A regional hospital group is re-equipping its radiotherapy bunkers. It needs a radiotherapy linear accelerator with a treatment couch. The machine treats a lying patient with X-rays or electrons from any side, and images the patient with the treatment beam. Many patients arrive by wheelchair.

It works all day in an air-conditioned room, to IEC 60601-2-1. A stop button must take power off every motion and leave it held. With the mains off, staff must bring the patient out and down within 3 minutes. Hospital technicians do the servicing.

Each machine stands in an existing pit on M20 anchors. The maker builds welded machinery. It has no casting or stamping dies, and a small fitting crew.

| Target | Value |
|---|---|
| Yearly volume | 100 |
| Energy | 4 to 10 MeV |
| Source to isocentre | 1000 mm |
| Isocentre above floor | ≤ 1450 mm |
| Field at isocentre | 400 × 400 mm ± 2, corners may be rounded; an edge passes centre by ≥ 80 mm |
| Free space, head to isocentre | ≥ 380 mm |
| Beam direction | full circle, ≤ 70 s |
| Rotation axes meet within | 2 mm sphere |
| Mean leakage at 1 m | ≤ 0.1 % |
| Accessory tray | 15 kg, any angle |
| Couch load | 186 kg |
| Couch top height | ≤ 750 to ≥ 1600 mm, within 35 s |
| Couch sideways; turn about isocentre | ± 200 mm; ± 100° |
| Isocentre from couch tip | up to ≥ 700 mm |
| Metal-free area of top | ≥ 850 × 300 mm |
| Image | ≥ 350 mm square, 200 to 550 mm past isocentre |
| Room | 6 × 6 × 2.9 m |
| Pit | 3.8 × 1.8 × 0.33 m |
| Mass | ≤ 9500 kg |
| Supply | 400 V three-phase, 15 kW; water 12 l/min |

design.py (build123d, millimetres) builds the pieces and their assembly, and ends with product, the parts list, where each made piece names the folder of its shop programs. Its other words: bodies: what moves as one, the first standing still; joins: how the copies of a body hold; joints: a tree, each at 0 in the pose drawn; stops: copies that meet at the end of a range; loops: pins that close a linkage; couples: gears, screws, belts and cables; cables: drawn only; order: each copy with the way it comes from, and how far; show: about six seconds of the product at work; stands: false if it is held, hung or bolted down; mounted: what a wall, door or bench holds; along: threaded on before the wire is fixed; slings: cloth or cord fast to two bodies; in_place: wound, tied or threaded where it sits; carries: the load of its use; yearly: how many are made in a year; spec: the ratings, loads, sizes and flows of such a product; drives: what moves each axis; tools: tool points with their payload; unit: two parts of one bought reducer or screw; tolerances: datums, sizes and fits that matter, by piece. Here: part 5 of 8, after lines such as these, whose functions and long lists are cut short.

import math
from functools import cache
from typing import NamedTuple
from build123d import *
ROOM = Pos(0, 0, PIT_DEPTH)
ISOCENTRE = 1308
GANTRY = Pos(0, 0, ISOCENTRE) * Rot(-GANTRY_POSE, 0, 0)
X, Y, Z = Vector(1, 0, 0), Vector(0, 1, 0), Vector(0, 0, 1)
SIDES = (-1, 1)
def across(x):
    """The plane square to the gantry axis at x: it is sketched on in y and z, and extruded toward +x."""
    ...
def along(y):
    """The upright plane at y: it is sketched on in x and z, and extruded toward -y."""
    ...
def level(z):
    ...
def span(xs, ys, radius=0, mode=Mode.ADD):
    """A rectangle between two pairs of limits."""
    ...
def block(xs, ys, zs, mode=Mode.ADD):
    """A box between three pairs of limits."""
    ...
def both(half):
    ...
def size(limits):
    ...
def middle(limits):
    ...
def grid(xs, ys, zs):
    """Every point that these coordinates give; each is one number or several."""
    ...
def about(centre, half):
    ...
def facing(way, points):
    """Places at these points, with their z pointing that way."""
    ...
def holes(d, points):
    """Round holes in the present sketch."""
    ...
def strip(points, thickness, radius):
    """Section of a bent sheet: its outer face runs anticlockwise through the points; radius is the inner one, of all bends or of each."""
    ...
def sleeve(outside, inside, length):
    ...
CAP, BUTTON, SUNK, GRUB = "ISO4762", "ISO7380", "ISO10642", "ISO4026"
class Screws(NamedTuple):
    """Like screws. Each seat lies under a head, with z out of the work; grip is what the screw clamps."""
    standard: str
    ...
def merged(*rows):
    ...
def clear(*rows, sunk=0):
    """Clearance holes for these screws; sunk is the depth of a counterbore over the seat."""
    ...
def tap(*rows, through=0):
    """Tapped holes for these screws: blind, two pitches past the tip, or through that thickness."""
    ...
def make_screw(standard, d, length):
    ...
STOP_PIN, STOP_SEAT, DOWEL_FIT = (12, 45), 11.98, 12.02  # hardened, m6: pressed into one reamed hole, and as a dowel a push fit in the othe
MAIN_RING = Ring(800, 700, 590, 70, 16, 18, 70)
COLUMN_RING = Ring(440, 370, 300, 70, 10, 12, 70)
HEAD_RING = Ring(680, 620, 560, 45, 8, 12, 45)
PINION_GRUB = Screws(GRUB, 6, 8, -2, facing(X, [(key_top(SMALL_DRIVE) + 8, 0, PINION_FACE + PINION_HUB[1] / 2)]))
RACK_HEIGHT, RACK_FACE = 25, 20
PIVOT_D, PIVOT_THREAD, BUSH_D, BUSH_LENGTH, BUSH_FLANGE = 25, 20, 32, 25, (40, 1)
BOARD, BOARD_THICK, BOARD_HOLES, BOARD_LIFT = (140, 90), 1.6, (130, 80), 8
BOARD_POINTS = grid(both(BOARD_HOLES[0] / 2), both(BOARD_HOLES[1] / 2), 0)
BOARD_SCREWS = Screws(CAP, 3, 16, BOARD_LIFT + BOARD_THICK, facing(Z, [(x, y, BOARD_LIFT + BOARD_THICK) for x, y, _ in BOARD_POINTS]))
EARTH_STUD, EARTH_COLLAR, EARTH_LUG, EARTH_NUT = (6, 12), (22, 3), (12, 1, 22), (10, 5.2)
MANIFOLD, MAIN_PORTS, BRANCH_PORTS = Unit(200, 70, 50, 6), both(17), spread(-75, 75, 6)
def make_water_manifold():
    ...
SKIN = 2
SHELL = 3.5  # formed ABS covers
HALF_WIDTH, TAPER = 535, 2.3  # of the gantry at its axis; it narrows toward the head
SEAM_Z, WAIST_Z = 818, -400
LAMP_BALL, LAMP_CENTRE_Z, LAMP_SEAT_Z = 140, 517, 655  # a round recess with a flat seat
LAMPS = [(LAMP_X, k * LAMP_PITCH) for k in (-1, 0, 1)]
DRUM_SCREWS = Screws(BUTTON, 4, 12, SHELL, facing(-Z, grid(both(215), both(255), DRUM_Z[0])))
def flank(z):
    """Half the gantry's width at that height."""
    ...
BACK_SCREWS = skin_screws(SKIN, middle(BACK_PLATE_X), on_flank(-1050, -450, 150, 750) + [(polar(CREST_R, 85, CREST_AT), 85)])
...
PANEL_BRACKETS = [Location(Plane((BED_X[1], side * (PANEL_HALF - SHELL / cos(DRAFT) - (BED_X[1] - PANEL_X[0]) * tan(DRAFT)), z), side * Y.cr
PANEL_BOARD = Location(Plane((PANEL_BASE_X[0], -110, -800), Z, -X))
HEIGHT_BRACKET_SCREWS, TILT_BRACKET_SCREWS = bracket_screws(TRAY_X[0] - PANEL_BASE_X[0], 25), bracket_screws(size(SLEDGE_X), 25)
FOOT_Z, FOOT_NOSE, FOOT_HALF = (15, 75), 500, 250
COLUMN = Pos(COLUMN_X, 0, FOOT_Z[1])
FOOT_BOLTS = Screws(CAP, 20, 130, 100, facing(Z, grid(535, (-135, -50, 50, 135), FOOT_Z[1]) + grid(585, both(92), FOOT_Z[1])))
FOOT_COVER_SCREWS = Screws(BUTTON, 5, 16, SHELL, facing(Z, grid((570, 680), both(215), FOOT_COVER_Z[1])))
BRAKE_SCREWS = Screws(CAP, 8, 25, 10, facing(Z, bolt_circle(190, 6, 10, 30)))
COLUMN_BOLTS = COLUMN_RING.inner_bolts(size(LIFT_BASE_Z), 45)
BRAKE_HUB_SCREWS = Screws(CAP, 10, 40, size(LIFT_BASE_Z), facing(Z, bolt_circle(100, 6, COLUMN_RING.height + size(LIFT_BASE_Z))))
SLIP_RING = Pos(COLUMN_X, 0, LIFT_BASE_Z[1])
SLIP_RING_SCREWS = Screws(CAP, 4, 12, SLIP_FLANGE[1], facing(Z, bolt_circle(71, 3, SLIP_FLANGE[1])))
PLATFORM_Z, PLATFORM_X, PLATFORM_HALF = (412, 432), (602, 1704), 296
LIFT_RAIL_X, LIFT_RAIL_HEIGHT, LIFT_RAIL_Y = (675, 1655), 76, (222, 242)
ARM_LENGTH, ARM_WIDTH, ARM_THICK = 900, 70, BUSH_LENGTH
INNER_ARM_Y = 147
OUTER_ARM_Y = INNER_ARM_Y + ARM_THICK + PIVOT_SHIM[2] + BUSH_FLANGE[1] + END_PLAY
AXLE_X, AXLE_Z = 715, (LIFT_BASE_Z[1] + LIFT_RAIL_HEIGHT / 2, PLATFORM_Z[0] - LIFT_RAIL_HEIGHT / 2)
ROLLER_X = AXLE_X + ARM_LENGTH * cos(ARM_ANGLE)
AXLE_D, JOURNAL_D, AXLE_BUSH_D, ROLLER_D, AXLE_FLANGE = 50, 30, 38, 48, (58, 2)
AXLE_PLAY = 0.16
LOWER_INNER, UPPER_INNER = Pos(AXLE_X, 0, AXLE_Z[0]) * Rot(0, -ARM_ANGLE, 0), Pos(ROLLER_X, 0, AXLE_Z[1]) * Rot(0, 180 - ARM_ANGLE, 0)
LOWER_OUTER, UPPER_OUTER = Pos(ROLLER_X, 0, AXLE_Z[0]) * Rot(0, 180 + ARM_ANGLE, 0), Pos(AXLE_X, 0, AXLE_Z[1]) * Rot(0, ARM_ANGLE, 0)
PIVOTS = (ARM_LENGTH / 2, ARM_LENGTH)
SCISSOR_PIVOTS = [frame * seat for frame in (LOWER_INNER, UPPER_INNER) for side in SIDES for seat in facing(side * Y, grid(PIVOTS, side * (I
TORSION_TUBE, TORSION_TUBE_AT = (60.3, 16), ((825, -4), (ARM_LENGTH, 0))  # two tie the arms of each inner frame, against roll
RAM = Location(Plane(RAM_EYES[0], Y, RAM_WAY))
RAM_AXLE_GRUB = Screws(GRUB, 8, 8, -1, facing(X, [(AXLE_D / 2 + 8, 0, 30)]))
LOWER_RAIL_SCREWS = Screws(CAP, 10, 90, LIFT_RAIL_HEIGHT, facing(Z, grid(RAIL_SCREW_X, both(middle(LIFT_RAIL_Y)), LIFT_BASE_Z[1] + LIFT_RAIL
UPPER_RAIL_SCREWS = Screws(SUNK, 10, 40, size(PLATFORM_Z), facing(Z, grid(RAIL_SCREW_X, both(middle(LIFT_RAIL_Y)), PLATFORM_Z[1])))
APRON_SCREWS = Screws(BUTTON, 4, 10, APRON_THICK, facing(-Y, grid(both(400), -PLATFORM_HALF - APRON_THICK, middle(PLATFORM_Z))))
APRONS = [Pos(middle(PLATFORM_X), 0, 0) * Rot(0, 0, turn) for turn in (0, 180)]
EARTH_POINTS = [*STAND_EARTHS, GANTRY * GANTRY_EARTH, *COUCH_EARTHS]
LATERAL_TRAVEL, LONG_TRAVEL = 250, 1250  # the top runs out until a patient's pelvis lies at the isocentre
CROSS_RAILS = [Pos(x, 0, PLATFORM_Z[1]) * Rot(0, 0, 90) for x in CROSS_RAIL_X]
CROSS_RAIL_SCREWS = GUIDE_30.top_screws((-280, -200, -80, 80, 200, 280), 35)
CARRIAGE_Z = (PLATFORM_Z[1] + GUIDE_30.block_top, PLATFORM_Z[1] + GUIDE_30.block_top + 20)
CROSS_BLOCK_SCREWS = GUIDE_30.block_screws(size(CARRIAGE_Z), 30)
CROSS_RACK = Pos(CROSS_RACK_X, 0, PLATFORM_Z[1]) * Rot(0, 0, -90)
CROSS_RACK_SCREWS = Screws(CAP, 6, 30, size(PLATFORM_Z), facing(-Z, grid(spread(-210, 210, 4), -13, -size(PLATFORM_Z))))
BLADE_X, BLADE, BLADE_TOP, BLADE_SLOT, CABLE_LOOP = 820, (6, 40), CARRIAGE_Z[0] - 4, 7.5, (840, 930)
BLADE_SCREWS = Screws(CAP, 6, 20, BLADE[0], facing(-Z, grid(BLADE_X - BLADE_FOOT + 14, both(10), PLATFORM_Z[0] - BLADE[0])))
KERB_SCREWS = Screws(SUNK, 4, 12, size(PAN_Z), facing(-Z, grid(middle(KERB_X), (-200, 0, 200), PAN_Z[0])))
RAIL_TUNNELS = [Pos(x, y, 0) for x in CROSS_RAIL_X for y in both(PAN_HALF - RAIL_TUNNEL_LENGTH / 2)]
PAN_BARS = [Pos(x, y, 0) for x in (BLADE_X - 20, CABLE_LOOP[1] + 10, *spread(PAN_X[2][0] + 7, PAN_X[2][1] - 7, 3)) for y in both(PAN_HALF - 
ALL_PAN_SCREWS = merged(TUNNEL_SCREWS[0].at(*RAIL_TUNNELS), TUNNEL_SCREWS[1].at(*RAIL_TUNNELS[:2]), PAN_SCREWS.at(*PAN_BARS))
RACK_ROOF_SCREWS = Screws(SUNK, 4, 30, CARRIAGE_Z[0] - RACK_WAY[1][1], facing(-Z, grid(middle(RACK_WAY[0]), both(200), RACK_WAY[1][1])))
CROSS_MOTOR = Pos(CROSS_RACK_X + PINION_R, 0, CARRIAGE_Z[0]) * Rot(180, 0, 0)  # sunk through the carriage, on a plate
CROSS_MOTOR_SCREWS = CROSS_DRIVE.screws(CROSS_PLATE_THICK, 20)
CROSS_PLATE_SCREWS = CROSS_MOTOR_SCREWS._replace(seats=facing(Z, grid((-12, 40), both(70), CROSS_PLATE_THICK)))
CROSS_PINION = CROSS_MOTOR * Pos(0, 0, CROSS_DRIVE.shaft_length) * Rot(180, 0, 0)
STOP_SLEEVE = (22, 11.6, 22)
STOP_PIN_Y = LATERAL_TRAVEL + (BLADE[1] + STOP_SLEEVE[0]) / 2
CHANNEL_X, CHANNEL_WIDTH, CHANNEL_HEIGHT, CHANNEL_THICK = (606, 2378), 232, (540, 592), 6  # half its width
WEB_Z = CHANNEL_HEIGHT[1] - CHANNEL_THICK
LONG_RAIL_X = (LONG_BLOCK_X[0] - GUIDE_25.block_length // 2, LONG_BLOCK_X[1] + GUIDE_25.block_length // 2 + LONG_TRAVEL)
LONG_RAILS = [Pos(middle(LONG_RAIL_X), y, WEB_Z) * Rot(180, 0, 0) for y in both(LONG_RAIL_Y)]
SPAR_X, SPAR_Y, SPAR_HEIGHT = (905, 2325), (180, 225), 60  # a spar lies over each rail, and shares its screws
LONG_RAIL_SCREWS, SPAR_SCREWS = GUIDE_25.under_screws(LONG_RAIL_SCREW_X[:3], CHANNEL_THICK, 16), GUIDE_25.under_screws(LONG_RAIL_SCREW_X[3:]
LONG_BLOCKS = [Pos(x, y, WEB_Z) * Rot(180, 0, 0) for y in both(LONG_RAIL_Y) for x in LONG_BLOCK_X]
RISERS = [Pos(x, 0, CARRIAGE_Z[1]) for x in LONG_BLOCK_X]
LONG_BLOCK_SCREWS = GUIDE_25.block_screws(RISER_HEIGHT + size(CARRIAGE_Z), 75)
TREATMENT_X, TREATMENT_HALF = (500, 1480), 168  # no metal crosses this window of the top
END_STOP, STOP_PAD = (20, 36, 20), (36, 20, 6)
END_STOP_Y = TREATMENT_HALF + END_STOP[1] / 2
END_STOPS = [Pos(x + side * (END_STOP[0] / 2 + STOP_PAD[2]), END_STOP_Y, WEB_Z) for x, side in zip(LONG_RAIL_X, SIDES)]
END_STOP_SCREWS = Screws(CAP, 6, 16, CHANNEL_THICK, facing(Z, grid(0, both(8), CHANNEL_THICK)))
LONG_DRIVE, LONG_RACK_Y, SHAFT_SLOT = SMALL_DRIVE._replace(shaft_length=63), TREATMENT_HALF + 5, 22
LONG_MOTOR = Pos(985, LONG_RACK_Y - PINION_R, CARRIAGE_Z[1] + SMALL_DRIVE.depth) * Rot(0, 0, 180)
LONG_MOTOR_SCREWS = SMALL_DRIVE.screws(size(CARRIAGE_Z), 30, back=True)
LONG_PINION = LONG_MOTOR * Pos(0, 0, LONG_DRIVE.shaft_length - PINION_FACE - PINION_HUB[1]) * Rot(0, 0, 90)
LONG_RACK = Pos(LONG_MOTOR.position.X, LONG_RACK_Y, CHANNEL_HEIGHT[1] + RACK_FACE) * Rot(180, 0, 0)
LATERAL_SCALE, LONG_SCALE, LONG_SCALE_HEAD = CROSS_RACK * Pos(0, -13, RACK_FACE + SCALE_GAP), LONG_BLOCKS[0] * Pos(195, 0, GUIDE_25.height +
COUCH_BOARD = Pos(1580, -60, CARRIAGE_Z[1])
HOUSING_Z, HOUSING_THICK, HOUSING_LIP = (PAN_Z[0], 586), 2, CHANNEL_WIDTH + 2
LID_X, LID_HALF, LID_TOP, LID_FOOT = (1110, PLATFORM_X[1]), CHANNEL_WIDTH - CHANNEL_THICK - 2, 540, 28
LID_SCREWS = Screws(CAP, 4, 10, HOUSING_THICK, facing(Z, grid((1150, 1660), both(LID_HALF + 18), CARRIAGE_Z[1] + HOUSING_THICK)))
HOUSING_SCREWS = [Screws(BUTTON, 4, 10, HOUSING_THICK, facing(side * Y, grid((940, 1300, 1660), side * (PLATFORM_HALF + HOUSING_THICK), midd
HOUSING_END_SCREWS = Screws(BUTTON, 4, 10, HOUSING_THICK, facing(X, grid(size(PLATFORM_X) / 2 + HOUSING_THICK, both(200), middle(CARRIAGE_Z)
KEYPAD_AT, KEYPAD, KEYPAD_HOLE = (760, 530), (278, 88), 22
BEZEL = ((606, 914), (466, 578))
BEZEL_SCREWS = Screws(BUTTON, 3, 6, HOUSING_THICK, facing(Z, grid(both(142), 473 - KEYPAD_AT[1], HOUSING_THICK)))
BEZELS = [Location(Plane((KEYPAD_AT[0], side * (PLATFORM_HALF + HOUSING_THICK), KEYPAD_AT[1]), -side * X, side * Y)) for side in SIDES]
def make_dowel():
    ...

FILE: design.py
def make_housing_lid():
    half = [(LID_HALF + LID_FOOT, CARRIAGE_Z[1] + HOUSING_THICK), (LID_HALF, CARRIAGE_Z[1] + HOUSING_THICK), (LID_HALF, LID_TOP)]
    with BuildPart() as lid:
        with BuildSketch(across(LID_X[0])):
            add(strip(half + [(-y, z) for y, z in reversed(half)], HOUSING_THICK, (0, HOUSING_THICK, HOUSING_THICK, 0)))
        extrude(amount=size(LID_X), dir=X)
        clear(LID_SCREWS)
    return lid.part


@cache
def make_keypad_bezel():
    with BuildPart() as bezel:
        with BuildSketch():
            span(*[[limit - at for limit in limits] for limits, at in zip(BEZEL, KEYPAD_AT)], 6)
            holes(KEYPAD_HOLE, [(0, 0)])
        extrude(amount=HOUSING_THICK)
        clear(BEZEL_SCREWS)
    return bezel.part


@cache
def make_keypad():
    """Five read-outs over two rows of keys, about its middle; the large pair is the enable and stop."""
    with BuildPart() as keypad:
        with BuildSketch():
            RectangleRounded(*KEYPAD, 5)
        extrude(amount=3)
        with BuildSketch(level(3)):
            with Locations(*[(-100 + 46 * k, 28) for k in range(5)]):
                Rectangle(36, 14)
        extrude(amount=-1.5, mode=Mode.SUBTRACT)
        with BuildSketch(level(3)):
            with Locations(*[point[:2] for point in grid((-120, -97, -74, -51, 35, 58, 97, 120), (-28, -2), 0)]):
                Circle(7)
            with Locations(*[(x, -22) for x in (-20, 4)]):
                RectangleRounded(18, 28, 4)
        extrude(amount=2)
    return keypad.part


# ---------------------------------------------------------------- couch: top

TOP_X, TOP_HALF, TOP_Z = (475, 2357), 280, (662, 682)
INDEX_X = [490 + 140 * k for k in range(14)]
BEAM_Y, BEAM_NOSE = (249, 274), 502  # each beam alone holds a person on the front corner
TOP_RIB_X, TOP_RIB_THICK = (1140, 1730, TOP_X[1] - 10), 20
DECK_SCREWS = Screws(SUNK, 5, 30, size(TOP_Z), facing(Z, grid(INDEX_X, both(middle(BEAM_Y)), TOP_Z[1])))
RIB_END_SCREWS = [Screws(SUNK, 8, 45, size(BEAM_Y), facing(side * Y, grid(0, side * BEAM_Y[1], (620, 644)))) for side in SIDES]
RIB_FOOT_SCREWS = Screws(CAP, 8, 20, CHANNEL_THICK, facing(-Z, grid(0, both(105), WEB_Z)))
TOP_RIBS = [Pos(x, 0, 0) for x in TOP_RIB_X]
RIB_SCREWS = merged(*RIB_END_SCREWS)._replace(length=60, grip=BEAM_Y[1] - SPAR_Y[1])
WINDOW_HALF, WINDOW_LEDGE, GLUE_LINE = 190, (10, 8), 1  # of the deck's insert; its ledge's width and depth
TAIL_BAR = (6, (8 + CHANNEL_THICK - CHANNEL_WIDTH, TREATMENT_HALF - 1), 20)
SIDE_RAIL_X, SIDE_RAIL_Z, SIDE_RAIL, SIDE_RAIL_GAP = (1243, 2291), 623.5, (25, 10), 10  # the standard 25 x 10 accessory rail, 25 over the housing
BRACKET_SCREW_X, SPACER_X, RAIL_BRACKET = (1260, 1295, 1450, 1485), (1860, SIDE_RAIL_X[1] - 50), ((SIDE_RAIL_X[0], 1520), (589, 635.5))
SIDE_RAIL_SCREWS = [Screws(SUNK, 6, 30, SIDE_RAIL[1] + SIDE_RAIL_GAP, facing(side * Y, grid(BRACKET_SCREW_X + SPACER_X, side * (BEAM_Y[1] + SIDE_RAIL_GAP + SIDE_RAIL[1]), SIDE_RAIL_Z))) for side in SIDES]
SIDE_RAIL_SPACER = (16, 7, SIDE_RAIL_GAP)
HANDLE_Y, HANDLE_X, HANDLE_Z, HANDLE_WIDTH = (-215, -20), (2382, 2432), (566, 668), 16
HANDLES = [Pos(0, y, 0) for y in HANDLE_Y]
HANDLE_SCREWS = Screws(CAP, 4, 35, TOP_RIB_THICK, facing(-X, grid(TOP_X[1] - TOP_RIB_THICK, 0, (612, 648))))


def make_top_frame():
    with BuildPart() as frame:
        with BuildSketch(across(CHANNEL_X[0])):
            add(strip([(CHANNEL_WIDTH, CHANNEL_HEIGHT[0]), (CHANNEL_WIDTH, CHANNEL_HEIGHT[1]), (-CHANNEL_WIDTH, CHANNEL_HEIGHT[1]), (-CHANNEL_WIDTH, CHANNEL_HEIGHT[0])], CHANNEL_THICK, 8))
        extrude(amount=size(CHANNEL_X), dir=X)
        with BuildSketch(level(WEB_Z)):
            span((0, TREATMENT_X[1] + 20), both(TREATMENT_HALF), 20)
            span((0, LONG_MOTOR.position.X + LONG_TRAVEL + SHAFT_SLOT), about(LONG_MOTOR.position.Y, SHAFT_SLOT / 2), 10)
        extrude(amount=CHANNEL_THICK, mode=Mode.SUBTRACT)
        clear(LONG_RAIL_SCREWS.at(*LONG_RAILS), SPAR_SCREWS.at(*LONG_RAILS), END_STOP_SCREWS.at(*END_STOPS), RIB_FOOT_SCREWS.at(TOP_RIBS[-1]))
    return frame.part


def make_tail_bar():
    """Closes the frame's end, over the housing's lid."""
    with BuildPart() as tail:
        block((CHANNEL_X[1] - TAIL_BAR[0], CHANNEL_X[1]), TAIL_BAR[1], (WEB_Z - TAIL_BAR[2], WEB_Z))
    return tail.part


def top_spar(side):
    with BuildPart() as spar:
        block(SPAR_X, [side * y for y in SPAR_Y], (CHANNEL_HEIGHT[1] + RACK_FACE * (side > 0), CHANNEL_HEIGHT[1] + SPAR_HEIGHT))
        clear(SPAR_SCREWS.at(LONG_RAILS[side > 0]))
        tap(RIB_SCREWS.at(*TOP_RIBS[:-1]))
    return spar.part


def make_near_top_spar():
    return top_spar(-1)


def make_far_top_spar():
    return top_spar(1)

@cache
def make_top_rib():
    """Between a spar and its beam; the far one."""
    with BuildPart() as rib:
        block(both(TOP_RIB_THICK / 2), (SPAR_Y[1], BEAM_Y[0]), (CHANNEL_HEIGHT[1], TOP_Z[0]))
        clear(RIB_SCREWS)
    return rib.part


def make_top_end():
    with BuildPart() as end:
        block(both(TOP_RIB_THICK / 2), both(BEAM_Y[0]), (CHANNEL_HEIGHT[1], TOP_Z[0]))
        tap(*RIB_END_SCREWS, RIB_FOOT_SCREWS)
        clear(HANDLE_SCREWS.at(*[Pos(-TOP_RIB_X[-1], y, 0) for y in HANDLE_Y]))
    return end.part


def top_beam(side):
    with BuildPart() as beam:
        with BuildSketch(along(max(side * y for y in BEAM_Y))):
            Polygon((BEAM_NOSE, CHANNEL_HEIGHT[1]), (TOP_X[1], CHANNEL_HEIGHT[1]), (TOP_X[1], TOP_Z[0]), (TOP_X[0], TOP_Z[0]), align=None)
        extrude(amount=size(BEAM_Y))
        clear(RIB_END_SCREWS[side > 0].at(*TOP_RIBS))
        tap(DECK_SCREWS)
        tap(SIDE_RAIL_SCREWS[side > 0], through=size(BEAM_Y))
    return beam.part


def make_near_top_beam():
    return top_beam(-1)


def make_far_top_beam():
    return top_beam(1)


def window_body(inset):
    """The deck's opening with its ledge, made smaller by that much all round."""
    with BuildPart() as body:
        for grown, depth in ((-inset, size(TOP_Z)), (WINDOW_LEDGE[0] - inset, WINDOW_LEDGE[1])):
            with BuildSketch(level(TOP_Z[1])):
                span((TREATMENT_X[0] - grown, TREATMENT_X[1] + grown), both(WINDOW_HALF + grown), 20 + grown)
            extrude(amount=-depth)
    return body.part


def make_treatment_panel():
    return window_body(GLUE_LINE)


def make_deck():
    """A frame round the treatment panel, and the board behind it."""
    with BuildPart() as deck:
        with BuildSketch(level(TOP_Z[0])):
            span(TOP_X, both(TOP_HALF), 6)
            holes(14, grid([x + 30 for x in INDEX_X], both(TOP_HALF + 1), 0))
        extrude(amount=size(TOP_Z))
        add(window_body(0), mode=Mode.SUBTRACT)
        clear(DECK_SCREWS)
    return deck.part


@cache
def make_side_rail():
    """The far one; the near one is this turned over."""
    with BuildPart() as rail:
        block(SIDE_RAIL_X, about(BEAM_Y[1] + SIDE_RAIL_GAP + SIDE_RAIL[1] / 2, SIDE_RAIL[1] / 2), about(SIDE_RAIL_Z, SIDE_RAIL[0] / 2))
        clear(SIDE_RAIL_SCREWS[1])
    return rail.part


@cache
def make_side_rail_spacer():
    return sleeve(*SIDE_RAIL_SPACER)


@cache
def make_side_rail_bracket():
    """The far one: two pads under the rail's front end."""
    with BuildPart() as bracket:
        with BuildSketch(along(BEAM_Y[1] + SIDE_RAIL_GAP)):
            span(*RAIL_BRACKET, 3)
            span(about(middle(RAIL_BRACKET[0]), 45), (0, SIDE_RAIL_Z - SIDE_RAIL[0] / 2), 5, Mode.SUBTRACT)
        extrude(amount=SIDE_RAIL_GAP)
        clear(SIDE_RAIL_SCREWS[1])
    return bracket.part


@cache
def make_top_handle():
    with BuildPart() as handle:
        with BuildSketch(along(HANDLE_WIDTH / 2)):
            span(HANDLE_X, HANDLE_Z, 16)
            span((TOP_X[1], HANDLE_X[0] + 8), (600, 660))
            span((HANDLE_X[0] + 12, HANDLE_X[1] - 12), (HANDLE_Z[0] + 13, HANDLE_Z[1] - 13), 10, Mode.SUBTRACT)
        extrude(amount=HANDLE_WIDTH)
        tap(HANDLE_SCREWS)
    return handle.part


# ---------------------------------------------------------------- where each copy stands

# Each pair of dowels, by the piece that it is pressed into and what it locates.
DOWELS = {
    ("Turntable seat", "bearing"): MAIN_RING.outer_dowels(TURNTABLE),
    ("Turntable plate", "bearing"): MAIN_RING.inner_dowels(TURNTABLE),
    ("Pedestal", "bearing"): MAIN_RING.outer_dowels(STAND_BEARING),
    ("Hub ring", "bearing"): MAIN_RING.inner_dowels(GANTRY * BEARING),
    ("Hub ring", "frame"): [GANTRY * place for place in HUB_DOWELS],
    ("Head plate", "primary collimator"): [GANTRY * place for place in PRIMARY_DOWELS],
    ("Head plate", "bearing"): HEAD_RING.outer_dowels(GANTRY * HEAD),
    ("Collimator deck", "bearing"): [GANTRY * place for place in DECK_DOWELS],
    ("Foot", "bearing"): COLUMN_RING.outer_dowels(COLUMN),
    ("Lift base", "bearing"): COLUMN_RING.inner_dowels(COLUMN),
}
PLACES = {
    "Base beam": [Location(Plane((BASE_X[0], y, middle(BASE_Z)), Z, X)) for y in both(BASE_Y)],
    "Sole plate": SOLE_PLATES,
    "Long sole plate": LONG_SOLE_PLATES,
    "Stand block": STAND_BLOCKS,
    "Turntable seat": [Pos()],
    "Rim post": [Pos(seat.position.X, seat.position.Y, 0) for seat in RIM_SCREWS.seats],
    "Main outer ring": [TURNTABLE]
        + [STAND_BEARING],
    "Main inner ring": [TURNTABLE]
        + [GANTRY * BEARING],
    "Chain wheel": [TURNTABLE]
        + [GANTRY * BEARING],
    "Pillar": [seat * Pos(0, 0, -WHEEL_SCREWS.grip) for seat in WHEEL_SCREWS.at(TURNTABLE).seats]
        + [seat * Pos(0, 0, -row.grip) for row in (WHEEL_SCREWS.at(GANTRY * BEARING), MOTOR_PLATE_SCREWS.at(GANTRY_MOTOR)) for seat in row.seats]
        + [GANTRY * seat * Pos(0, 0, -PANEL_BOLTS.grip) for seat in PANEL_BOLTS.seats],
    "Main gearmotor": [TURNTABLE_MOTOR]
        + [GANTRY_MOTOR],
    "Main gearmotor shaft": [TURNTABLE_MOTOR * Rot(0, 0, -90)]
        + [GANTRY_MOTOR * Rot(0, 0, -90)],
    "Motor hanger": [TURNTABLE_MOTOR],
    "Hanger spacer": [seat * Pos(0, 0, -HANGER_SCREWS.grip) for seat in HANGER_SCREWS.at(TURNTABLE_MOTOR).seats],
    "Motor washer": washers_under(HANGER_SCREWS.at(TURNTABLE_MOTOR)),
    "Dowel": [place for pair in DOWELS.values() for place in pair],
    "Torque limiter": [TURNTABLE_SPROCKET]
        + [GANTRY_SPROCKET],
    "Turntable chain": [TURNTABLE],
    "Turntable plate": [Pos()],
    "Foot riser": [Pos()],
    "Disc spacer": [seat * Pos(0, 0, -DISC_SCREWS.grip) for seat in DISC_SCREWS.seats],
    "Floor disc": [Pos()],
    "Floor rim": [Pos()],
    "Stand foot": [Pos()],
    "Pedestal": [Pos()],
    "Stand cheek": [Pos(0, y, 0) for y in (0, 2 * PEDESTAL_HALF - CHEEK_THICK)],
    "Shelf": [Pos()],
    "Cabinet post": POSTS,
    "Cabinet rail": [Location(Plane((POST_X[0] + POST[0] / 2, y, top - POST[0] / 2), Y, X)) for top in CABINET_RAIL_TOPS for y in both(POST_Y)],
    "Battery bearer": BEARERS,
    "Motor plate": [GANTRY_MOTOR],
    "Motor plate washer": washers_under(MOTOR_PLATE_SCREWS.at(GANTRY_MOTOR)),
    "Gantry chain": [STAND_BEARING],
    "Angle read head": [READ_HEAD_PLACE, TURNTABLE_HEAD_PLACE],
    "Chain shroud": [Pos()],
    "Gantry lock": [LOCK],
    "Gantry lock bolt": [LOCK],
    "Door switch": DOOR_SWITCHES,
    "Battery inverter": [BATTERY_PLACE],
    "Frequency control": [FREQUENCY_PLACE],
    "Water manifold": [STAND_MANIFOLD, GANTRY * GANTRY_MANIFOLD],
    "Magnetron": [MAGNETRON_PLACE],
    "Circulator": [CIRCULATOR_PLACE],
    "Flexible guide": [STAND_FLANGES[0], GANTRY * FEED_JOINT],
    "Guide flange": [GANTRY * ROTARY_FLANGE],
    "Tapped guide flange": [GANTRY * FEED_JOINT * Pos(0, 0, -GUIDE_FLANGE[2])],
    "Joint post": [Pos()],
    "Cable drum": facing(X, [(CABLE_DRUM_X[0], 0, ISOCENTRE)]),
    "Joint flange": [Pos()],
    "Rotary joint": [Pos()],
    "Rotary joint rotor": [GANTRY],
    "Modulator": [MODULATOR_PLACE],
    "Water pump": COOLING_PLACES[:1],
    "Water tank": COOLING_PLACES[1:2],
    "Heat exchanger": COOLING_PLACES[2:],
    "Switch plate": [Pos()],
    "Contactor": [CONTACTOR_PLACE],
    "Drive contactor": [DRIVE_CONTACTOR_PLACE],
    "Power supply": [SUPPLY_PLACE],
    "Controller": [CONTROLLER_PLACE],
    "Servo amplifier": AMPLIFIER_PLACES,
    "Cabinet front": [Pos()],
    "Cabinet back": [Pos()],
    "Cabinet roof": [Pos()],
    "Cable entry": [CABLE_ENTRY_PLACE],
    "Grommet": [Location(across(CABINET_X[0])) * Pos(*REAR_CABLE_HOLE, 0)],
    "Earth stud": EARTH_POINTS,
    "Earth lug": [place * Pos(0, 0, EARTH_COLLAR[1]) for place in EARTH_POINTS],
    "Earth nut": [place * Pos(0, 0, EARTH_COLLAR[1] + EARTH_LUG[1]) for place in EARTH_POINTS],
    "Near door": [Pos()],
    "Far door": [Pos()],
    "Door hinge pin": [Location(Plane((HINGE_AT[0], side * HINGE_AT[1], z), X, side * Z)) for side in SIDES for z in HINGE_Z],
    "Door hinge leaf": [Location(Plane((HINGE_AT[0], side * HINGE_AT[1], z), X, side * Z)) for side in SIDES for z in HINGE_Z],
    "Latch": LATCHES,
    "Latch handle": LATCHES,
    "Latch cam": LATCHES,
    "Latch keeper": [Location(Plane((POST_X[1] - POST[0] / 2, side * (CABINET_HALF - LATCH_REACH + KEEPER_PLAY + KEEPER[1] / 2), LATCH_AT[1]), Z, -X)) for side in SIDES],
    "Stop button": STOP_BUTTONS,
    "Panel nut": [place * Pos(0, 0, -CABINET_SHEET) for side in (0, 1) for place in (LATCHES[side], STOP_BUTTONS[side])]
        + [GANTRY * CROSS_KEY * Pos(0, 0, -SHELL), *[GANTRY * Pos(*lamp, LAMP_SEAT_Z + SHELL) * Rot(180, 0, 0) for lamp in LAMPS]],
    "Hub ring": [GANTRY],
    "Back plate": [GANTRY],
    "Web": [GANTRY * Pos(0, y, 0) for y in (-sum(WEB_Y), 0)],
    "Head plate": [GANTRY],
    "Shoulder ear": [GANTRY * place for place in SHOULDER_EARS],
    "Arm ear": [GANTRY * place for place in ARM_EARS],
    "Rear weight": [GANTRY * Pos(k * REAR_WEIGHT_THICK, 0, 0) for k in range(REAR_WEIGHTS)],
    "Front plate": [GANTRY],
    "Front weight": [GANTRY * Pos(-k * FRONT_WEIGHT_THICK, 0, 0) for k in reversed(range(FRONT_WEIGHTS))],
    "Stud": [GANTRY * seat * Pos(0, 0, STUD_LENGTH - STUDS.length + 1) for seat in STUDS.seats],
    "Stud washer": STUDS.at(GANTRY).seats,
    "Stud nut": [GANTRY * seat * Pos(0, 0, WASHER[2]) for seat in STUDS.seats],
    "Dose rack": [GANTRY * DOSE_RACK_PLACE],
    "Magnet supply": [GANTRY * MAGNET_SUPPLY_PLACE],
    "Drive board": [GANTRY * GANTRY_BOARD * Pos(0, 0, BOARD_LIFT)]
        + [GANTRY * JAW_BOARD * Pos(0, 0, BOARD_LIFT)]
        + [GANTRY * PANEL_BOARD * Pos(0, 0, BOARD_LIFT)]
        + [COUCH_BOARD * Pos(0, 0, BOARD_LIFT)],
    "Board spacer": [GANTRY * GANTRY_BOARD * Pos(point) for point in BOARD_POINTS]
        + [GANTRY * JAW_BOARD * Pos(point) for point in BOARD_POINTS]
        + [GANTRY * PANEL_BOARD * Pos(point) for point in BOARD_POINTS]
        + [COUCH_BOARD * Pos(point) for point in BOARD_POINTS],
    "Cover bracket": [GANTRY * place for place in LINER_BRACKETS + LOWER_BRACKETS + CAP_BRACKETS]
        + [GANTRY * place for place in PANEL_BRACKETS],
    "Upright liner": [GANTRY],
    "Arm liner": [GANTRY],
    "Lower cover": [GANTRY],
    "Cover post": SEAM_SCREWS.at(GANTRY).seats,
    "Hood": [GANTRY],
    "Left side cover": [GANTRY],
    "Right side cover": [GANTRY],
    "Side band": [GANTRY * Pos(0, side * flank(SEAM_Z), SEAM_Z) * Rot(90 + side * TAPER, 0, 0) * Pos(0, 0, -side * SKIN / 2) for side in SIDES],
    "Belly cover": [GANTRY],
    "Head cap": [GANTRY],
    "Hub cover": [GANTRY * HUB_COVER],
    "Cross key": [GANTRY * CROSS_KEY],
    "Lamp": [GANTRY * Pos(*lamp, LAMP_SEAT_Z) * Rot(180, 0, 0) for lamp in LAMPS],
    "Gantry feed guide": [GANTRY * ROTARY_FLANGE],
    "Feed guide fork": [GANTRY],
    "Microwave window": [GANTRY * COUPLER_FLANGE],
    "Coupler": [GANTRY],
    "Guide cell": [GANTRY * place for place in CELL_PLACES],
    "Coupling disc": [GANTRY * place for place in DISC_PLACES],
    "Guide water tube": [GANTRY * place for place in WATER_TUBES],
    "Guide end plate": [GANTRY * GUIDE_END, GANTRY * GUIDE_START * Rot(0, 0, 90)],
    "Port flange": [GANTRY * port for port in VACUUM_PORTS],
    "Pump-out valve": [GANTRY * PUMP_OUT],
    "Vacuum seal": [GANTRY * port for port in VACUUM_PORTS],
    "Electron gun": [GANTRY * GUN],
    "Ion pump": [GANTRY * ION_PUMP],
    "Cradle": [GANTRY * place for place in CRADLES],
    "Cradle cap": [GANTRY * place for place in CRADLES],
    "Focus coil": [GANTRY * place for place in CRADLES],
    "Tube flange": [GANTRY * TUBE_FLANGE],
    "Drift tube": [GANTRY * TUBE_FLANGE * Pos(0, 0, SEAL_RECESS[1])],
    "Orbit chamber": [GANTRY * POLES[1]],
    "Chamber lid": [GANTRY * place for place in POLES],
    "Energy slit": [GANTRY * POLES[0]],
    "Beam window": [GANTRY],
    "Magnet pole": [GANTRY * place for place in POLES],
    "Magnet coil": [GANTRY * place for place in POLES],
    "Magnet yoke": [GANTRY * Pos(0, y, 0) for y in (-2 * POLE_Y[1] - YOKE_THICK, 0)],
    "Magnet return": [GANTRY],
    "Magnet cap": [GANTRY],
    "Steering coil": [GANTRY * STEERING_PLACE],
    "Target actuator": [GANTRY * TARGET_DRIVE],
    "Target actuator rod": [GANTRY * TARGET_DRIVE],
    "Target holder": [GANTRY],
    "Target": [GANTRY],
    "Scattering foil": [GANTRY * Pos(-TARGET_PUSHER.stroke, 0, 0)],
    "Primary collimator": [GANTRY],
    "Hose nipple": [GANTRY * place for place in facing(-X, grid(HOSE_NIPPLE[2] - COOLING_LEG, both(COOLING_BEND), COOLING_Z)) + GUIDE_NIPPLES],
    "Cooling tube": [GANTRY],
    "Flattening filter": [GANTRY],
    "Filter carrier": [GANTRY],
    "Filter link": [GANTRY],
    "Dose chamber plate": [GANTRY],
    "Dose chamber": [GANTRY * Pos(0, 0, -k * DOSE_CHAMBER[1]) for k in (0, 1)],
    "Lower head shield": [GANTRY],
    "Upper head shield": [GANTRY],
    "Shield lid": [GANTRY],
    "Shield plug": [GANTRY],
    "Tunnel shield": [GANTRY * TUNNEL_SHIELD_PLACE],
    "Scale head": [GANTRY * COLLIMATOR_SCALE, *[GANTRY * track * jaw.scale_head for jaw in JAWS for track in jaw.tracks], LATERAL_SCALE],
    "Guide shield": [GANTRY * place for place in GUIDE_SHIELDS],
    "Head outer ring": [GANTRY * HEAD],
    "Head inner ring": [GANTRY * HEAD],
    "Small gearmotor": [GANTRY * HEAD_MOTOR],
    "Small gearmotor shaft": [GANTRY * HEAD_MOTOR],
    "Pinion": [GANTRY * HEAD_PINION]
        + [CROSS_PINION, LONG_PINION],
    "Collimator deck": [GANTRY],
    "Cable tray": [GANTRY],
    "Cable tray spacer": [GANTRY * seat * Pos(0, 0, -DUCT_SCREWS.grip) for seat in DUCT_SCREWS.seats],
    "Cable fence": [GANTRY],
    "Collimator stop": [GANTRY * Pos(*at, z) for at, z in zip(HEAD_STOPS, (HEAD_PLATE_Z[0] - 26, DECK_Z[0], DECK_Z[0]))],
    "Ring gear": [GANTRY],
    "Inner jaw": [GANTRY * place for place in INNER_JAW.places],
    "Outer jaw": [GANTRY * place for place in OUTER_JAW.places],
    "Inner jaw cheek": [GANTRY * place * Pos(0, 0, z) for place in INNER_JAW.places for z in (-2 * INNER_JAW.half - CHEEK, 0)],
    "Outer jaw cheek": [GANTRY * place * Pos(0, 0, z) for place in OUTER_JAW.places for z in (-2 * OUTER_JAW.half - CHEEK, 0)],
    "Cam follower": [seat for jaw in JAWS for seat in jaw.followers.at(*jaw.places).at(GANTRY).seats],
    "Thrust pad": [GANTRY * place * pad for jaw in JAWS for place in jaw.places for pad in jaw.pads],
    "Inner jaw scale": [GANTRY * place for place in INNER_JAW.places],
    "Outer jaw scale": [GANTRY * place for place in OUTER_JAW.places],
    "Inner jaw track": [GANTRY * track for track in INNER_JAW.tracks],
    "Outer jaw track": [GANTRY * track for track in OUTER_JAW.tracks],
    "Jaw gearmotor": [GANTRY * track * jaw.motor for jaw in JAWS for track in jaw.tracks],
    "Jaw gearmotor shaft": [GANTRY * track * jaw.shaft for jaw in JAWS for track in jaw.tracks],
    "Jaw pinion": [GANTRY * track * jaw.pinion for jaw in JAWS for track in jaw.tracks],
    "Collimator floor": [GANTRY],
    "Field light": [GANTRY * FIELD_LIGHT_PLACE],
    "Range finder": [GANTRY * RANGE_FINDER_PLACE],
    "Drum post": [GANTRY * Pos(seat.position.X, seat.position.Y, 0) for seat in DRUM_SCREWS.seats],
    "Drum cover": [GANTRY],
    "Holder spacer": [GANTRY * seat * Pos(0, 0, -HOLDER_BOLTS.grip) for seat in HOLDER_BOLTS.seats],
    "Holder top": [GANTRY],
    "Holder side": [GANTRY * place for place in HOLDER_SIDES],
    "Holder rim": [GANTRY],
    "Tray rail": [GANTRY * place for place in HOLDER_SIDES],
    "Tray latch": [GANTRY * TRAY_LATCH],
    "Tray latch pin": [GANTRY * TRAY_LATCH],
    "Panel base": [GANTRY],
    "Panel tray": [GANTRY],
    "Height rail": [GANTRY * place for place in HEIGHT_RAILS],
    "Height rail block": [GANTRY * place for place in HEIGHT_BLOCKS],
    "Bearing block": [GANTRY * place for place in BEARING_BLOCKS],
    "Ball screw": [GANTRY * HEIGHT_SCREW],
    "Ball nut": [GANTRY],
    "Panel brake": [GANTRY * place for place in PANEL_BRAKES],
    "Panel brake hub": [GANTRY * place for place in PANEL_BRAKES],
    "Nut arm": [GANTRY],
    "Motor bracket": [GANTRY * HEIGHT_MOTOR, GANTRY * TILT_MOTOR],
    "Panel gearmotor": [GANTRY * HEIGHT_MOTOR, GANTRY * TILT_MOTOR],
    "Panel gearmotor shaft": [GANTRY * HEIGHT_MOTOR, GANTRY * TILT_MOTOR],
    "Timing pulley": [GANTRY * place for place in (HEIGHT_MOTOR, HEIGHT_SCREW, TILT_MOTOR, TILT)],
    "Timing belt": [GANTRY * HEIGHT_SCREW * Rot(0, 0, -90), GANTRY * TILT * Rot(0, 0, -TILT_TURN)],
    "Sledge": [GANTRY],
    "Pivot ear": [GANTRY],
    "Reducer ear": [GANTRY],
    "Pivot screw": [GANTRY * TILT * Pos(0, 0, -EAR_Y[1]) * Rot(180, 0, 0)] + SCISSOR_PIVOTS,
    "Pivot bush": [GANTRY * TILT * Pos(0, 0, BUSH_FLANGE[1] - PANEL_ARM_Y[0]) * Rot(180, 0, 0)]
        + [frame * seat for frame in (LOWER_OUTER, UPPER_OUTER) for side in SIDES for seat in facing(side * Y, grid(PIVOTS, side * (OUTER_ARM_Y - BUSH_FLANGE[1]), 0))],
    "Pivot shim": SCISSOR_PIVOTS,
    "Tilt reducer": [GANTRY * TILT],
    "Tilt reducer input": [GANTRY * TILT],
    "Tilt reducer output": [GANTRY * TILT],
    "Idle panel arm": [GANTRY],
    "Driven panel arm": [GANTRY],
    "Panel bed": [GANTRY],
    "Reach rail": [GANTRY * place for place in REACH_RAILS],
    "Reach rail block": [GANTRY * place for place in REACH_BLOCKS],
    "Reach actuator": [GANTRY * REACH_DRIVE],
    "Reach actuator rod": [GANTRY * REACH_DRIVE],
    "Drawer": [GANTRY],
    "Detector": [GANTRY],
    "Panel cover": [GANTRY],
    "Foot": [Pos()],
    "Foot post": [Pos(seat.position.X, seat.position.Y, FOOT_Z[1]) for seat in FOOT_COVER_SCREWS.seats],
    "Foot cover": [Pos()],
    "Column outer ring": [COLUMN],
    "Column inner ring": [COLUMN],
    "Column brake": [COLUMN],
    "Column brake hub": [COLUMN],
    "Slip ring": [SLIP_RING],
    "Slip ring core": [SLIP_RING],
    "Lift base": [Pos()],
    "Column grip": [Pos()],
    "Lower lift rail": [Pos(0, y, 0) for y in both(middle(LIFT_RAIL_Y))],
    "Upper lift rail": [Pos(0, y, 0) for y in both(middle(LIFT_RAIL_Y))],
    "Inner scissor arm": [frame * Pos(0, y, 0) for frame in (LOWER_INNER, UPPER_INNER) for y in both(INNER_ARM_Y + ARM_THICK / 2)],
    "Outer scissor arm": [frame * Pos(0, y, 0) for frame in (LOWER_OUTER, UPPER_OUTER) for y in both(OUTER_ARM_Y + ARM_THICK / 2)],
    "Scissor axle": [frame * Rot(90, 0, 0) for frame in (LOWER_OUTER, UPPER_OUTER)],
    "Ram axle": [frame * Rot(90, 0, 0) for frame in (LOWER_INNER, UPPER_INNER)],
    "Ram spacer": [frame * place for frame in (LOWER_INNER, UPPER_INNER) for side in SIDES for place in facing(-side * Y, [(0, side * INNER_ARM_Y, 0)])],
    "Torsion tube": [frame * place for frame in (LOWER_INNER, UPPER_INNER) for place in facing(Y, [(x, -INNER_ARM_Y, z) for x, z in TORSION_TUBE_AT])],
    "Axle bush": [seat for z in AXLE_Z for side in SIDES for seat in facing(side * Y, [(AXLE_X, side * (LIFT_RAIL_Y[0] - AXLE_FLANGE[1]), z)])],
    "Lift roller": [seat for z in AXLE_Z for side in SIDES for seat in facing(side * Y, [(ROLLER_X, side * (LIFT_RAIL_Y[0] - AXLE_FLANGE[1] - AXLE_PLAY / 2), z)])],
    "Lift actuator": [RAM],
    "Lift actuator rod": [RAM],
    "Skirt": [Pos()],
    "Platform": [Pos()],
    "Apron": APRONS,
    "Cross rail": CROSS_RAILS,
    "Cross rail block": CROSS_RAILS,

    "Cross rack": [CROSS_RACK],
    "Stop pin": [Pos(BLADE_X, y, CARRIAGE_Z[1] - STOP_PIN[1]) for y in both(STOP_PIN_Y)],
    "Carriage": [Pos()],
    "Lateral motor plate": [CROSS_MOTOR],
    "Stop blade": [Pos()],
    "Rail tunnel": RAIL_TUNNELS,
    "Rack roof": [Pos()],
    "Pan bar": PAN_BARS,
    "Front pan": [Pos()],
    "Middle pan": [Pos()],
    "Rear pan": [Pos()],
    "Cable kerb": [Pos()],
    "Lateral gearmotor": [CROSS_MOTOR],
    "Lateral gearmotor shaft": [CROSS_MOTOR],
    "Block riser": RISERS,
    "Long rail block": LONG_BLOCKS,
    "Long rail": LONG_RAILS,
    "Long rack": [LONG_RACK],
    "Long scale head": [LONG_SCALE],
    "Long gearmotor": [LONG_MOTOR],
    "Long gearmotor shaft": [LONG_MOTOR * Rot(0, 0, 90)],
    "End stop": END_STOPS,
    "Stop pad": [Location(Plane((x + side * STOP_PAD[2], END_STOP_Y, WEB_Z - END_STOP[2] + STOP_PAD[1] / 2), Y, -side * X)) for x, side in zip(LONG_RAIL_X, SIDES)],
    "Stop sleeve": [Pos(BLADE_X, y, CARRIAGE_Z[0] - STOP_SLEEVE[2]) for y in both(STOP_PIN_Y)],
    "Near housing": [Pos()],
    "Far housing": [Pos()],
    "Housing end": APRONS,
    "Housing cap": [Pos(x + side * HOUSING_THICK / 2, 0, 0) * Rot(0, 0, turn) for turn in (180, 0) for x, side in zip(PLATFORM_X, SIDES)],
    "Housing lid": [Pos()],
    "Keypad bezel": BEZELS,
    "Keypad": [place * Pos(0, 0, HOUSING_THICK) for place in BEZELS],
    "Top frame": [Pos()],
    "Tail bar": [Pos()],
    "Near top spar": [Pos()],
    "Far top spar": [Pos()],
    "Top rib": [place * Rot(0, 0, turn) for turn in (180, 0) for place in TOP_RIBS[:-1]],
    "Top end": TOP_RIBS[-1:],
    "Near top beam": [Pos()],
    "Far top beam": [Pos()],
    "Deck": [Pos()],
    "Treatment panel": [Pos()],
    "Side rail": [Pos(0, 0, 2 * SIDE_RAIL_Z) * Rot(180, 0, 0), Pos()],
    "Side rail spacer": [seat * Pos(0, 0, -row.grip) for row in SIDE_RAIL_SCREWS for seat in row.seats[len(BRACKET_SCREW_X):]],
    "Side rail bracket": [Pos(0, y, 0) for y in (-2 * BEAM_Y[1] - SIDE_RAIL_GAP, 0)],
    "Top handle": HANDLES,
}
SCREWS = {
    "Turntable ring bolt": MAIN_RING.outer_bolts.at(TURNTABLE),
    "Turntable wheel screw": WHEEL_SCREWS.at(TURNTABLE),
    "Turntable motor screw": MAIN_MOTOR_BACK_SCREWS.at(TURNTABLE_MOTOR),
    "Hanger screw": HANGER_SCREWS.at(TURNTABLE_MOTOR),
    "Levelling screw": merged(levelling_screws(SOLE_PLATE[1]).at(*SOLE_PLATES), levelling_screws(LONG_SOLE).at(*LONG_SOLE_PLATES)),
    "Jack screw": JACK_SCREW.at(*STAND_BLOCKS),
    "Turntable limiter screw": LIMITER_GRUB.at(TURNTABLE_SPROCKET),
    "Turntable bolt": TABLE_BOLTS.at(TURNTABLE),
    "Floor disc screw": DISC_SCREWS,
    "Floor rim screw": RIM_SCREWS,
    "Foot bolt": FOOT_BOLTS,
    "Anchor bolt": ANCHOR_BOLTS.at(*STAND_BLOCKS),
    "Gantry ring bolt": MAIN_RING.outer_bolts.at(STAND_BEARING),
    "Gantry wheel screw": WHEEL_SCREWS.at(GANTRY * BEARING),
    "Gantry motor screw": MAIN_MOTOR_SCREWS.at(GANTRY_MOTOR),
    "Gantry limiter screw": LIMITER_GRUB.at(GANTRY_SPROCKET),
    "Motor plate screw": MOTOR_PLATE_SCREWS.at(GANTRY_MOTOR),
    "Read head screw": READ_HEAD.screws.at(READ_HEAD_PLACE, TURNTABLE_HEAD_PLACE),
    "Shroud screw": SHROUD_SCREWS,
    "Door switch screw": DOOR_SWITCH.screws.at(*DOOR_SWITCHES),
    "Battery screw": BATTERY_INVERTER.screws.at(BATTERY_PLACE),
    "Unit screw": merged(SHELF_UNIT_SCREWS, MANIFOLD.screws.at(GANTRY * GANTRY_MANIFOLD)),
    "Short flange screw": SHORT_FLANGE_SCREWS.at(MAGNETRON_FLANGE, GANTRY * FEED_JOINT),
    "Joint screw": JOINT_SCREWS,
    "Joint post screw": JOINT_POST_SCREWS,
    "Microwave unit screw": MICROWAVE_SCREWS,
    "Stand flange screw": FLANGE_SCREWS.at(*STAND_FLANGES),
    "Modulator bolt": MODULATOR.screws.at(MODULATOR_PLACE),
    "Cooling unit screw": COOLING_SCREWS,
    "Switchgear screw": SWITCHGEAR_SCREWS,
    "Switch plate screw": SWITCH_PLATE_SCREWS,
    "Cable entry screw": CABLE_ENTRY_SCREWS.at(CABLE_ENTRY_PLACE),
    "Cabinet screw": POST_SCREWS.at(*POSTS),
    "Latch screw": LATCH_SCREW.at(*LATCHES),
    "Hub bolt": HUB_BOLTS.at(GANTRY),
    "Front plate screw": FRONT_PLATE_SCREWS.at(GANTRY),
    "Rack screw": RACK_SCREWS.at(GANTRY),
    "Gantry board screw": BOARD_SCREWS.at(GANTRY * GANTRY_BOARD),
    "Bracket screw": BRACKET_FOOT_SCREWS.at(*LINER_BRACKETS, *LOWER_BRACKETS, *CAP_BRACKETS).at(GANTRY),
    "Liner screw": merged(BRACKET_LEG_SCREWS.at(*LINER_BRACKETS, *LOWER_BRACKETS, *CAP_BRACKETS), ARM_LINER_SCREWS.at(*ARM_EARS)).at(GANTRY),
    "Cover screw": merged(BACK_SCREWS, BELLY_SCREWS, SHOULDER_SCREWS.at(*SHOULDER_EARS), HOOD_SCREWS.at(*ARM_EARS), SEAM_SCREWS).at(GANTRY),
    "Gantry flange screw": FLANGE_SCREWS.at(GANTRY * ROTARY_FLANGE),
    "Feed fork screw": FEED_FORK_SCREWS.at(GANTRY),
    "Window screw": WINDOW_SCREWS.at(GANTRY),
    "Vacuum flange screw": VACUUM_SCREWS.at(*VACUUM_PORTS).at(GANTRY),
    "Cradle screw": CRADLE_SCREWS.at(*CRADLES, TUNNEL_SHIELD_PLACE).at(GANTRY),
    "Cradle cap screw": CRADLE_CAP_SCREWS.at(*CRADLES).at(GANTRY),
    "Focus coil screw": FOCUS_SCREWS.at(*CRADLES).at(GANTRY),
    "Magnet screw": merged(*POLE_SCREWS, *RETURN_SCREWS, *MAGNET_CAP_SCREWS).at(GANTRY),
    "Yoke screw": YOKE_SCREWS.at(GANTRY),
    "Shield lid bolt": merged(SHIELD_LID_BOLTS, PLUG_BOLTS).at(GANTRY),
    "Steering coil screw": STEERING_COIL.screws.at(GANTRY * STEERING_PLACE),
    "Target actuator screw": TARGET_PUSHER.foot_screws.at(GANTRY * TARGET_DRIVE),
    "Target holder screw": TARGET_PUSHER.head_screws.at(GANTRY * TARGET_DRIVE),
    "Primary collimator screw": PRIMARY_SCREWS.at(GANTRY),
    "Filter link screw": merged(*LINK_SCREWS).at(GANTRY),
    "Dose chamber screw": DOSE_SCREWS.at(GANTRY),
    "Shield bolt": merged(HEAD_SHIELD_BOLTS, GUIDE_SHIELD_BOLTS.at(*GUIDE_SHIELDS[:2])).at(GANTRY),
    "Head ring bolt": HEAD_RING.outer_bolts.at(GANTRY * HEAD),
    "Collimator motor screw": HEAD_MOTOR_SCREWS.at(GANTRY * HEAD_MOTOR),
    "Collimator pinion screw": PINION_GRUB.at(GANTRY * HEAD_PINION),
    "Collimator bolt": DECK_BOLTS.at(GANTRY),
    "Track screw": merged(TRACK_SCREWS, FLOOR_SCREWS.at(*OUTER_JAW.tracks)).at(GANTRY),
    "Jaw motor screw": JAW_MOTOR_SCREWS.at(*[GANTRY * track * jaw.motor for jaw in JAWS for track in jaw.tracks]),
    "Jaw pinion screw": JAW_PINION_GRUB.at(*[GANTRY * track * jaw.pinion for jaw in JAWS for track in jaw.tracks]),
    "Optics screw": merged(FIELD_LIGHT.screws.at(FIELD_LIGHT_PLACE), RANGE_FINDER.screws.at(RANGE_FINDER_PLACE)).at(GANTRY),
    "Cable tray screw": DUCT_SCREWS.at(GANTRY),
    "Cable fence screw": FENCE_SCREWS.at(GANTRY),
    "Jaw board screw": BOARD_SCREWS.at(GANTRY * JAW_BOARD),
    "Drum post screw": DRUM_POST_SCREWS.at(GANTRY),
    "Drum screw": DRUM_SCREWS.at(GANTRY),
    "Holder bolt": HOLDER_BOLTS.at(GANTRY),
    "Holder top screw": HOLDER_TOP_SCREWS.at(*HOLDER_SIDES).at(GANTRY),
    "Holder rim screw": HOLDER_RIM_SCREWS.at(*HOLDER_SIDES).at(GANTRY),
    "Tray rail screw": TRAY_RAIL_SCREWS.at(*HOLDER_SIDES).at(GANTRY),
    "Tray stop screw": TRAY_STOPS.at(GANTRY),
    "Panel brake screw": PANEL_BRAKE_SCREWS.at(*PANEL_BRAKES).at(GANTRY),
    "Panel bolt": PANEL_BOLTS.at(GANTRY),
    "Height rail screw": HEIGHT_RAIL_SCREWS.at(*HEIGHT_RAILS).at(GANTRY),
    "Height block screw": HEIGHT_BLOCK_SCREWS.at(*HEIGHT_BLOCKS).at(GANTRY),
    "Bearing block screw": BEARING_BLOCK_SCREWS.at(*BEARING_BLOCKS).at(GANTRY),
    "Ball nut screw": NUT_SCREWS.at(GANTRY),
    "Nut arm screw": NUT_ARM_SCREWS.at(GANTRY),
    "Height bracket screw": HEIGHT_BRACKET_SCREWS.at(GANTRY * HEIGHT_MOTOR),
    "Tilt bracket screw": TILT_BRACKET_SCREWS.at(GANTRY * TILT_MOTOR),
    "Panel motor screw": PANEL_MOTOR_SCREWS.at(HEIGHT_MOTOR, TILT_MOTOR).at(GANTRY),
    "Pulley screw": PULLEY_GRUB.at(HEIGHT_MOTOR, HEIGHT_SCREW, TILT_MOTOR, TILT).at(GANTRY),
    "Panel board screw": BOARD_SCREWS.at(GANTRY * PANEL_BOARD),
    "Ear screw": merged(*EAR_SCREWS).at(GANTRY),
    "Reducer screw": REDUCER_SCREWS.at(GANTRY * TILT),
    "Reducer output screw": OUTPUT_SCREWS.at(GANTRY * TILT),
    "Bed screw": merged(*BED_SCREWS).at(GANTRY),
    "Reach rail screw": REACH_RAIL_SCREWS.at(*REACH_RAILS).at(GANTRY),
    "Reach actuator screw": REACH_PUSHER.foot_screws.at(GANTRY * REACH_DRIVE),
    "Drawer screw": merged(REACH_BLOCK_SCREWS.at(*REACH_BLOCKS), REACH_PUSHER.head_screws.at(REACH_DRIVE)).at(GANTRY),
    "Detector screw": DETECTOR_SCREWS.at(GANTRY),
    "Panel bracket screw": BRACKET_FOOT_SCREWS.at(*PANEL_BRACKETS).at(GANTRY),
    "Panel cover screw": BRACKET_LEG_SCREWS.at(*PANEL_BRACKETS).at(GANTRY),
    "Column ring bolt": COLUMN_RING.outer_bolts.at(COLUMN),
    "Column brake screw": BRAKE_SCREWS.at(COLUMN),
    "Foot cover screw": FOOT_COVER_SCREWS,
    "Lift base bolt": COLUMN_BOLTS.at(COLUMN),
    "Brake hub screw": BRAKE_HUB_SCREWS.at(COLUMN),
    "Slip ring screw": SLIP_RING_SCREWS.at(SLIP_RING),
    "Ram axle screw": RAM_AXLE_GRUB.at(*PLACES["Ram spacer"]),
    "Lower rail screw": LOWER_RAIL_SCREWS,
    "Upper rail screw": UPPER_RAIL_SCREWS,
    "Apron screw": APRON_SCREWS.at(*APRONS),
    "Cross rail screw": CROSS_RAIL_SCREWS.at(*CROSS_RAILS),
    "Cross rack screw": CROSS_RACK_SCREWS.at(CROSS_RACK),
    "Cross block screw": CROSS_BLOCK_SCREWS.at(*CROSS_RAILS),
    "Lateral motor screw": CROSS_MOTOR_SCREWS.at(CROSS_MOTOR),
    "Lateral plate screw": CROSS_PLATE_SCREWS.at(CROSS_MOTOR),
    "Rack roof screw": RACK_ROOF_SCREWS,
    "Pan screw": ALL_PAN_SCREWS,
    "Kerb screw": KERB_SCREWS,
    "Blade screw": BLADE_SCREWS,
    "Long motor screw": LONG_MOTOR_SCREWS.at(LONG_MOTOR),
    "Couch pinion screw": PINION_GRUB.at(CROSS_PINION, LONG_PINION),
    "Long block screw": LONG_BLOCK_SCREWS.at(*LONG_BLOCKS),
    "Long rail screw": LONG_RAIL_SCREWS.at(*LONG_RAILS),
    "Spar screw": SPAR_SCREWS.at(*LONG_RAILS),
    "Lid screw": LID_SCREWS,
    "Bezel screw": BEZEL_SCREWS.at(*BEZELS),
    "End stop screw": END_STOP_SCREWS.at(*END_STOPS),
    "Housing screw": merged(*HOUSING_SCREWS, HOUSING_END_SCREWS.at(*APRONS)),
    "Couch board screw": BOARD_SCREWS.at(COUCH_BOARD),
    "Rib foot screw": RIB_FOOT_SCREWS.at(TOP_RIBS[-1]),
    "Rib end screw": merged(*RIB_END_SCREWS).at(TOP_RIBS[-1]),
    "Rib screw": RIB_SCREWS.at(*TOP_RIBS[:-1]),
    "Side rail screw": merged(*SIDE_RAIL_SCREWS),
    "Handle screw": HANDLE_SCREWS.at(*HANDLES),
    "Deck screw": DECK_SCREWS,
}

# Rows that take one and the same bought screw, by its name in the parts list.
SHARED_SCREWS = {
    "Board screw": ["Gantry board screw", "Jaw board screw", "Panel board screw", "Couch board screw"],
    "Limiter screw": ["Turntable limiter screw", "Gantry limiter screw"],
    "Pinion screw": ["Collimator pinion screw", "Couch pinion screw"],
    "Main ring bolt": ["Turntable ring bolt", "Turntable bolt", "Gantry ring bolt"],
    "Head ring bolt": ["Head ring bolt", "Collimator bolt"],
    "Pillar bolt": ["Turntable wheel screw", "Gantry wheel screw", "Panel bolt"],
    "Bracket screw": ["Bracket screw", "Panel bracket screw", "Lid screw"],
    "Liner screw": ["Liner screw", "Panel cover screw"],
    "Housing screw": ["Housing screw", "Apron screw"],
    "Cover screw": ["Cover screw", "Shroud screw", "Drum screw"],
    "Small unit screw": ["Read head screw", "Switchgear screw", "Rack screw", "Steering coil screw", "Optics screw"],
    "Large unit screw": ["Battery screw", "Microwave unit screw", "Cooling unit screw"],
    "Flange screw": ["Stand flange screw", "Gantry flange screw", "Vacuum flange screw"],
    "Lateral motor screw": ["Lateral motor screw", "Lateral plate screw"],
    "Panel drive screw": ["Height rail screw", "Height bracket screw", "Tilt bracket screw"],
    "Actuator screw": ["Target actuator screw", "Reach actuator screw"],
    "Long guide screw": ["Long block screw", "Spar screw"],
    "Long rail screw": ["Long rail screw", "End stop screw"],
    "Plate screw": ["Joint post screw", "Feed fork screw", "Ear screw", "Cross block screw"],
    "Frame screw": ["Front plate screw", "Cradle screw"],
    "Beam line screw": ["Cradle cap screw", "Primary collimator screw"],
    "Slide drive screw": ["Cross rack screw", "Long motor screw"],
}


def listed_as(name):
    """The name of a piece or a row of screws in the parts list, and how many copies of that part come before it."""
    for part, rows in SHARED_SCREWS.items():
        if name in rows:
            return part, sum(len(SCREWS[row].seats) for row in rows[:rows.index(name)])
    return name, 0


def fitted(part):
    row = merged(*[SCREWS[name] for name in SHARED_SCREWS.get(part, [part])])
    return [ROOM * seat * make_screw(row.standard, row.d, row.length) for seat in row.seats]


if __name__ == "__main__":
    assembly = Compound(children=[
        *[ROOM * place * make_base_beam() for place in PLACES["Base beam"]],  # Base beam
        *[ROOM * place * make_sole_plate() for place in PLACES["Sole plate"]],  # Sole plate
        *[ROOM * place * make_long_sole_plate() for place in PLACES["Long sole plate"]],  # Long sole plate
        *[ROOM * place * make_stand_block() for place in PLACES["Stand block"]],  # Stand block
        ROOM * PLACES["Turntable seat"][0] * make_turntable_seat(),  # Turntable seat-1
        *[ROOM * place * make_rim_post() for place in PLACES["Rim post"]],  # Rim post
        *[ROOM * place * make_main_outer_ring() for place in PLACES["Main outer ring"]],  # Main outer ring
        *[ROOM * place * make_main_inner_ring() for place in PLACES["Main inner ring"]],  # Main inner ring
        *[ROOM * place * make_chain_wheel() for place in PLACES["Chain wheel"]],  # Chain wheel
        *[ROOM * place * make_pillar() for place in PLACES["Pillar"]],  # Pillar
        *[ROOM * place * make_main_gearmotor() for place in PLACES["Main gearmotor"]],  # Main gearmotor
        *[ROOM * place * make_main_gearmotor_shaft() for place in PLACES["Main gearmotor shaft"]],  # Main gearmotor shaft
        *[ROOM * place * make_motor_hanger() for place in PLACES["Motor hanger"]],  # Motor hanger
        *[ROOM * place * make_hanger_spacer() for place in PLACES["Hanger spacer"]],  # Hanger spacer
        *[ROOM * place * make_motor_washer() for place in PLACES["Motor washer"]],  # Motor washer
        *[ROOM * place * make_dowel() for place in PLACES["Dowel"]],  # Dowel
        *[ROOM * place * make_torque_limiter() for place in PLACES["Torque limiter"]],  # Torque limiter
        ROOM * PLACES["Turntable chain"][0] * make_turntable_chain(),  # Turntable chain-1
        ROOM * PLACES["Turntable plate"][0] * make_turntable_plate(),  # Turntable plate-1
        ROOM * PLACES["Foot riser"][0] * make_foot_riser(),  # Foot riser-1
        *[ROOM * place * make_disc_spacer() for place in PLACES["Disc spacer"]],  # Disc spacer
        ROOM * PLACES["Floor disc"][0] * make_floor_disc(),  # Floor disc-1
        ROOM * PLACES["Floor rim"][0] * make_floor_rim(),  # Floor rim-1
        ROOM * PLACES["Stand foot"][0] * make_stand_foot(),  # Stand foot-1
        ROOM * PLACES["Pedestal"][0] * make_pedestal(),  # Pedestal-1
        *[ROOM * place * make_stand_cheek() for place in PLACES["Stand cheek"]],  # Stand cheek
        ROOM * PLACES["Shelf"][0] * make_shelf(),  # Shelf-1
        *[ROOM * place * make_cabinet_post() for place in PLACES["Cabinet post"]],  # Cabinet post
        *[ROOM * place * make_cabinet_rail() for place in PLACES["Cabinet rail"]],  # Cabinet rail
        *[ROOM * place * make_battery_bearer() for place in PLACES["Battery bearer"]],  # Battery bearer
        ROOM * PLACES["Motor plate"][0] * make_motor_plate(),  # Motor plate-1
        *[ROOM * place * make_motor_plate_washer() for place in PLACES["Motor plate washer"]],  # Motor plate washer
        ROOM * PLACES["Gantry chain"][0] * make_gantry_chain(),  # Gantry chain-1
        *[ROOM * place * make_angle_read_head() for place in PLACES["Angle read head"]],  # Angle read head
        *[ROOM * place * make_chain_shroud() for place in PLACES["Chain shroud"]],  # Chain shroud
        *[ROOM * place * make_gantry_lock() for place in PLACES["Gantry lock"]],  # Gantry lock
        *[ROOM * place * make_gantry_lock_bolt() for place in PLACES["Gantry lock bolt"]],  # Gantry lock bolt
        *[ROOM * place * make_door_switch() for place in PLACES["Door switch"]],  # Door switch
        *[ROOM * place * make_battery_inverter() for place in PLACES["Battery inverter"]],  # Battery inverter
        *[ROOM * place * make_frequency_control() for place in PLACES["Frequency control"]],  # Frequency control
        *[ROOM * place * make_water_manifold() for place in PLACES["Water manifold"]],  # Water manifold
        ROOM * PLACES["Magnetron"][0] * make_magnetron(),  # Magnetron-1
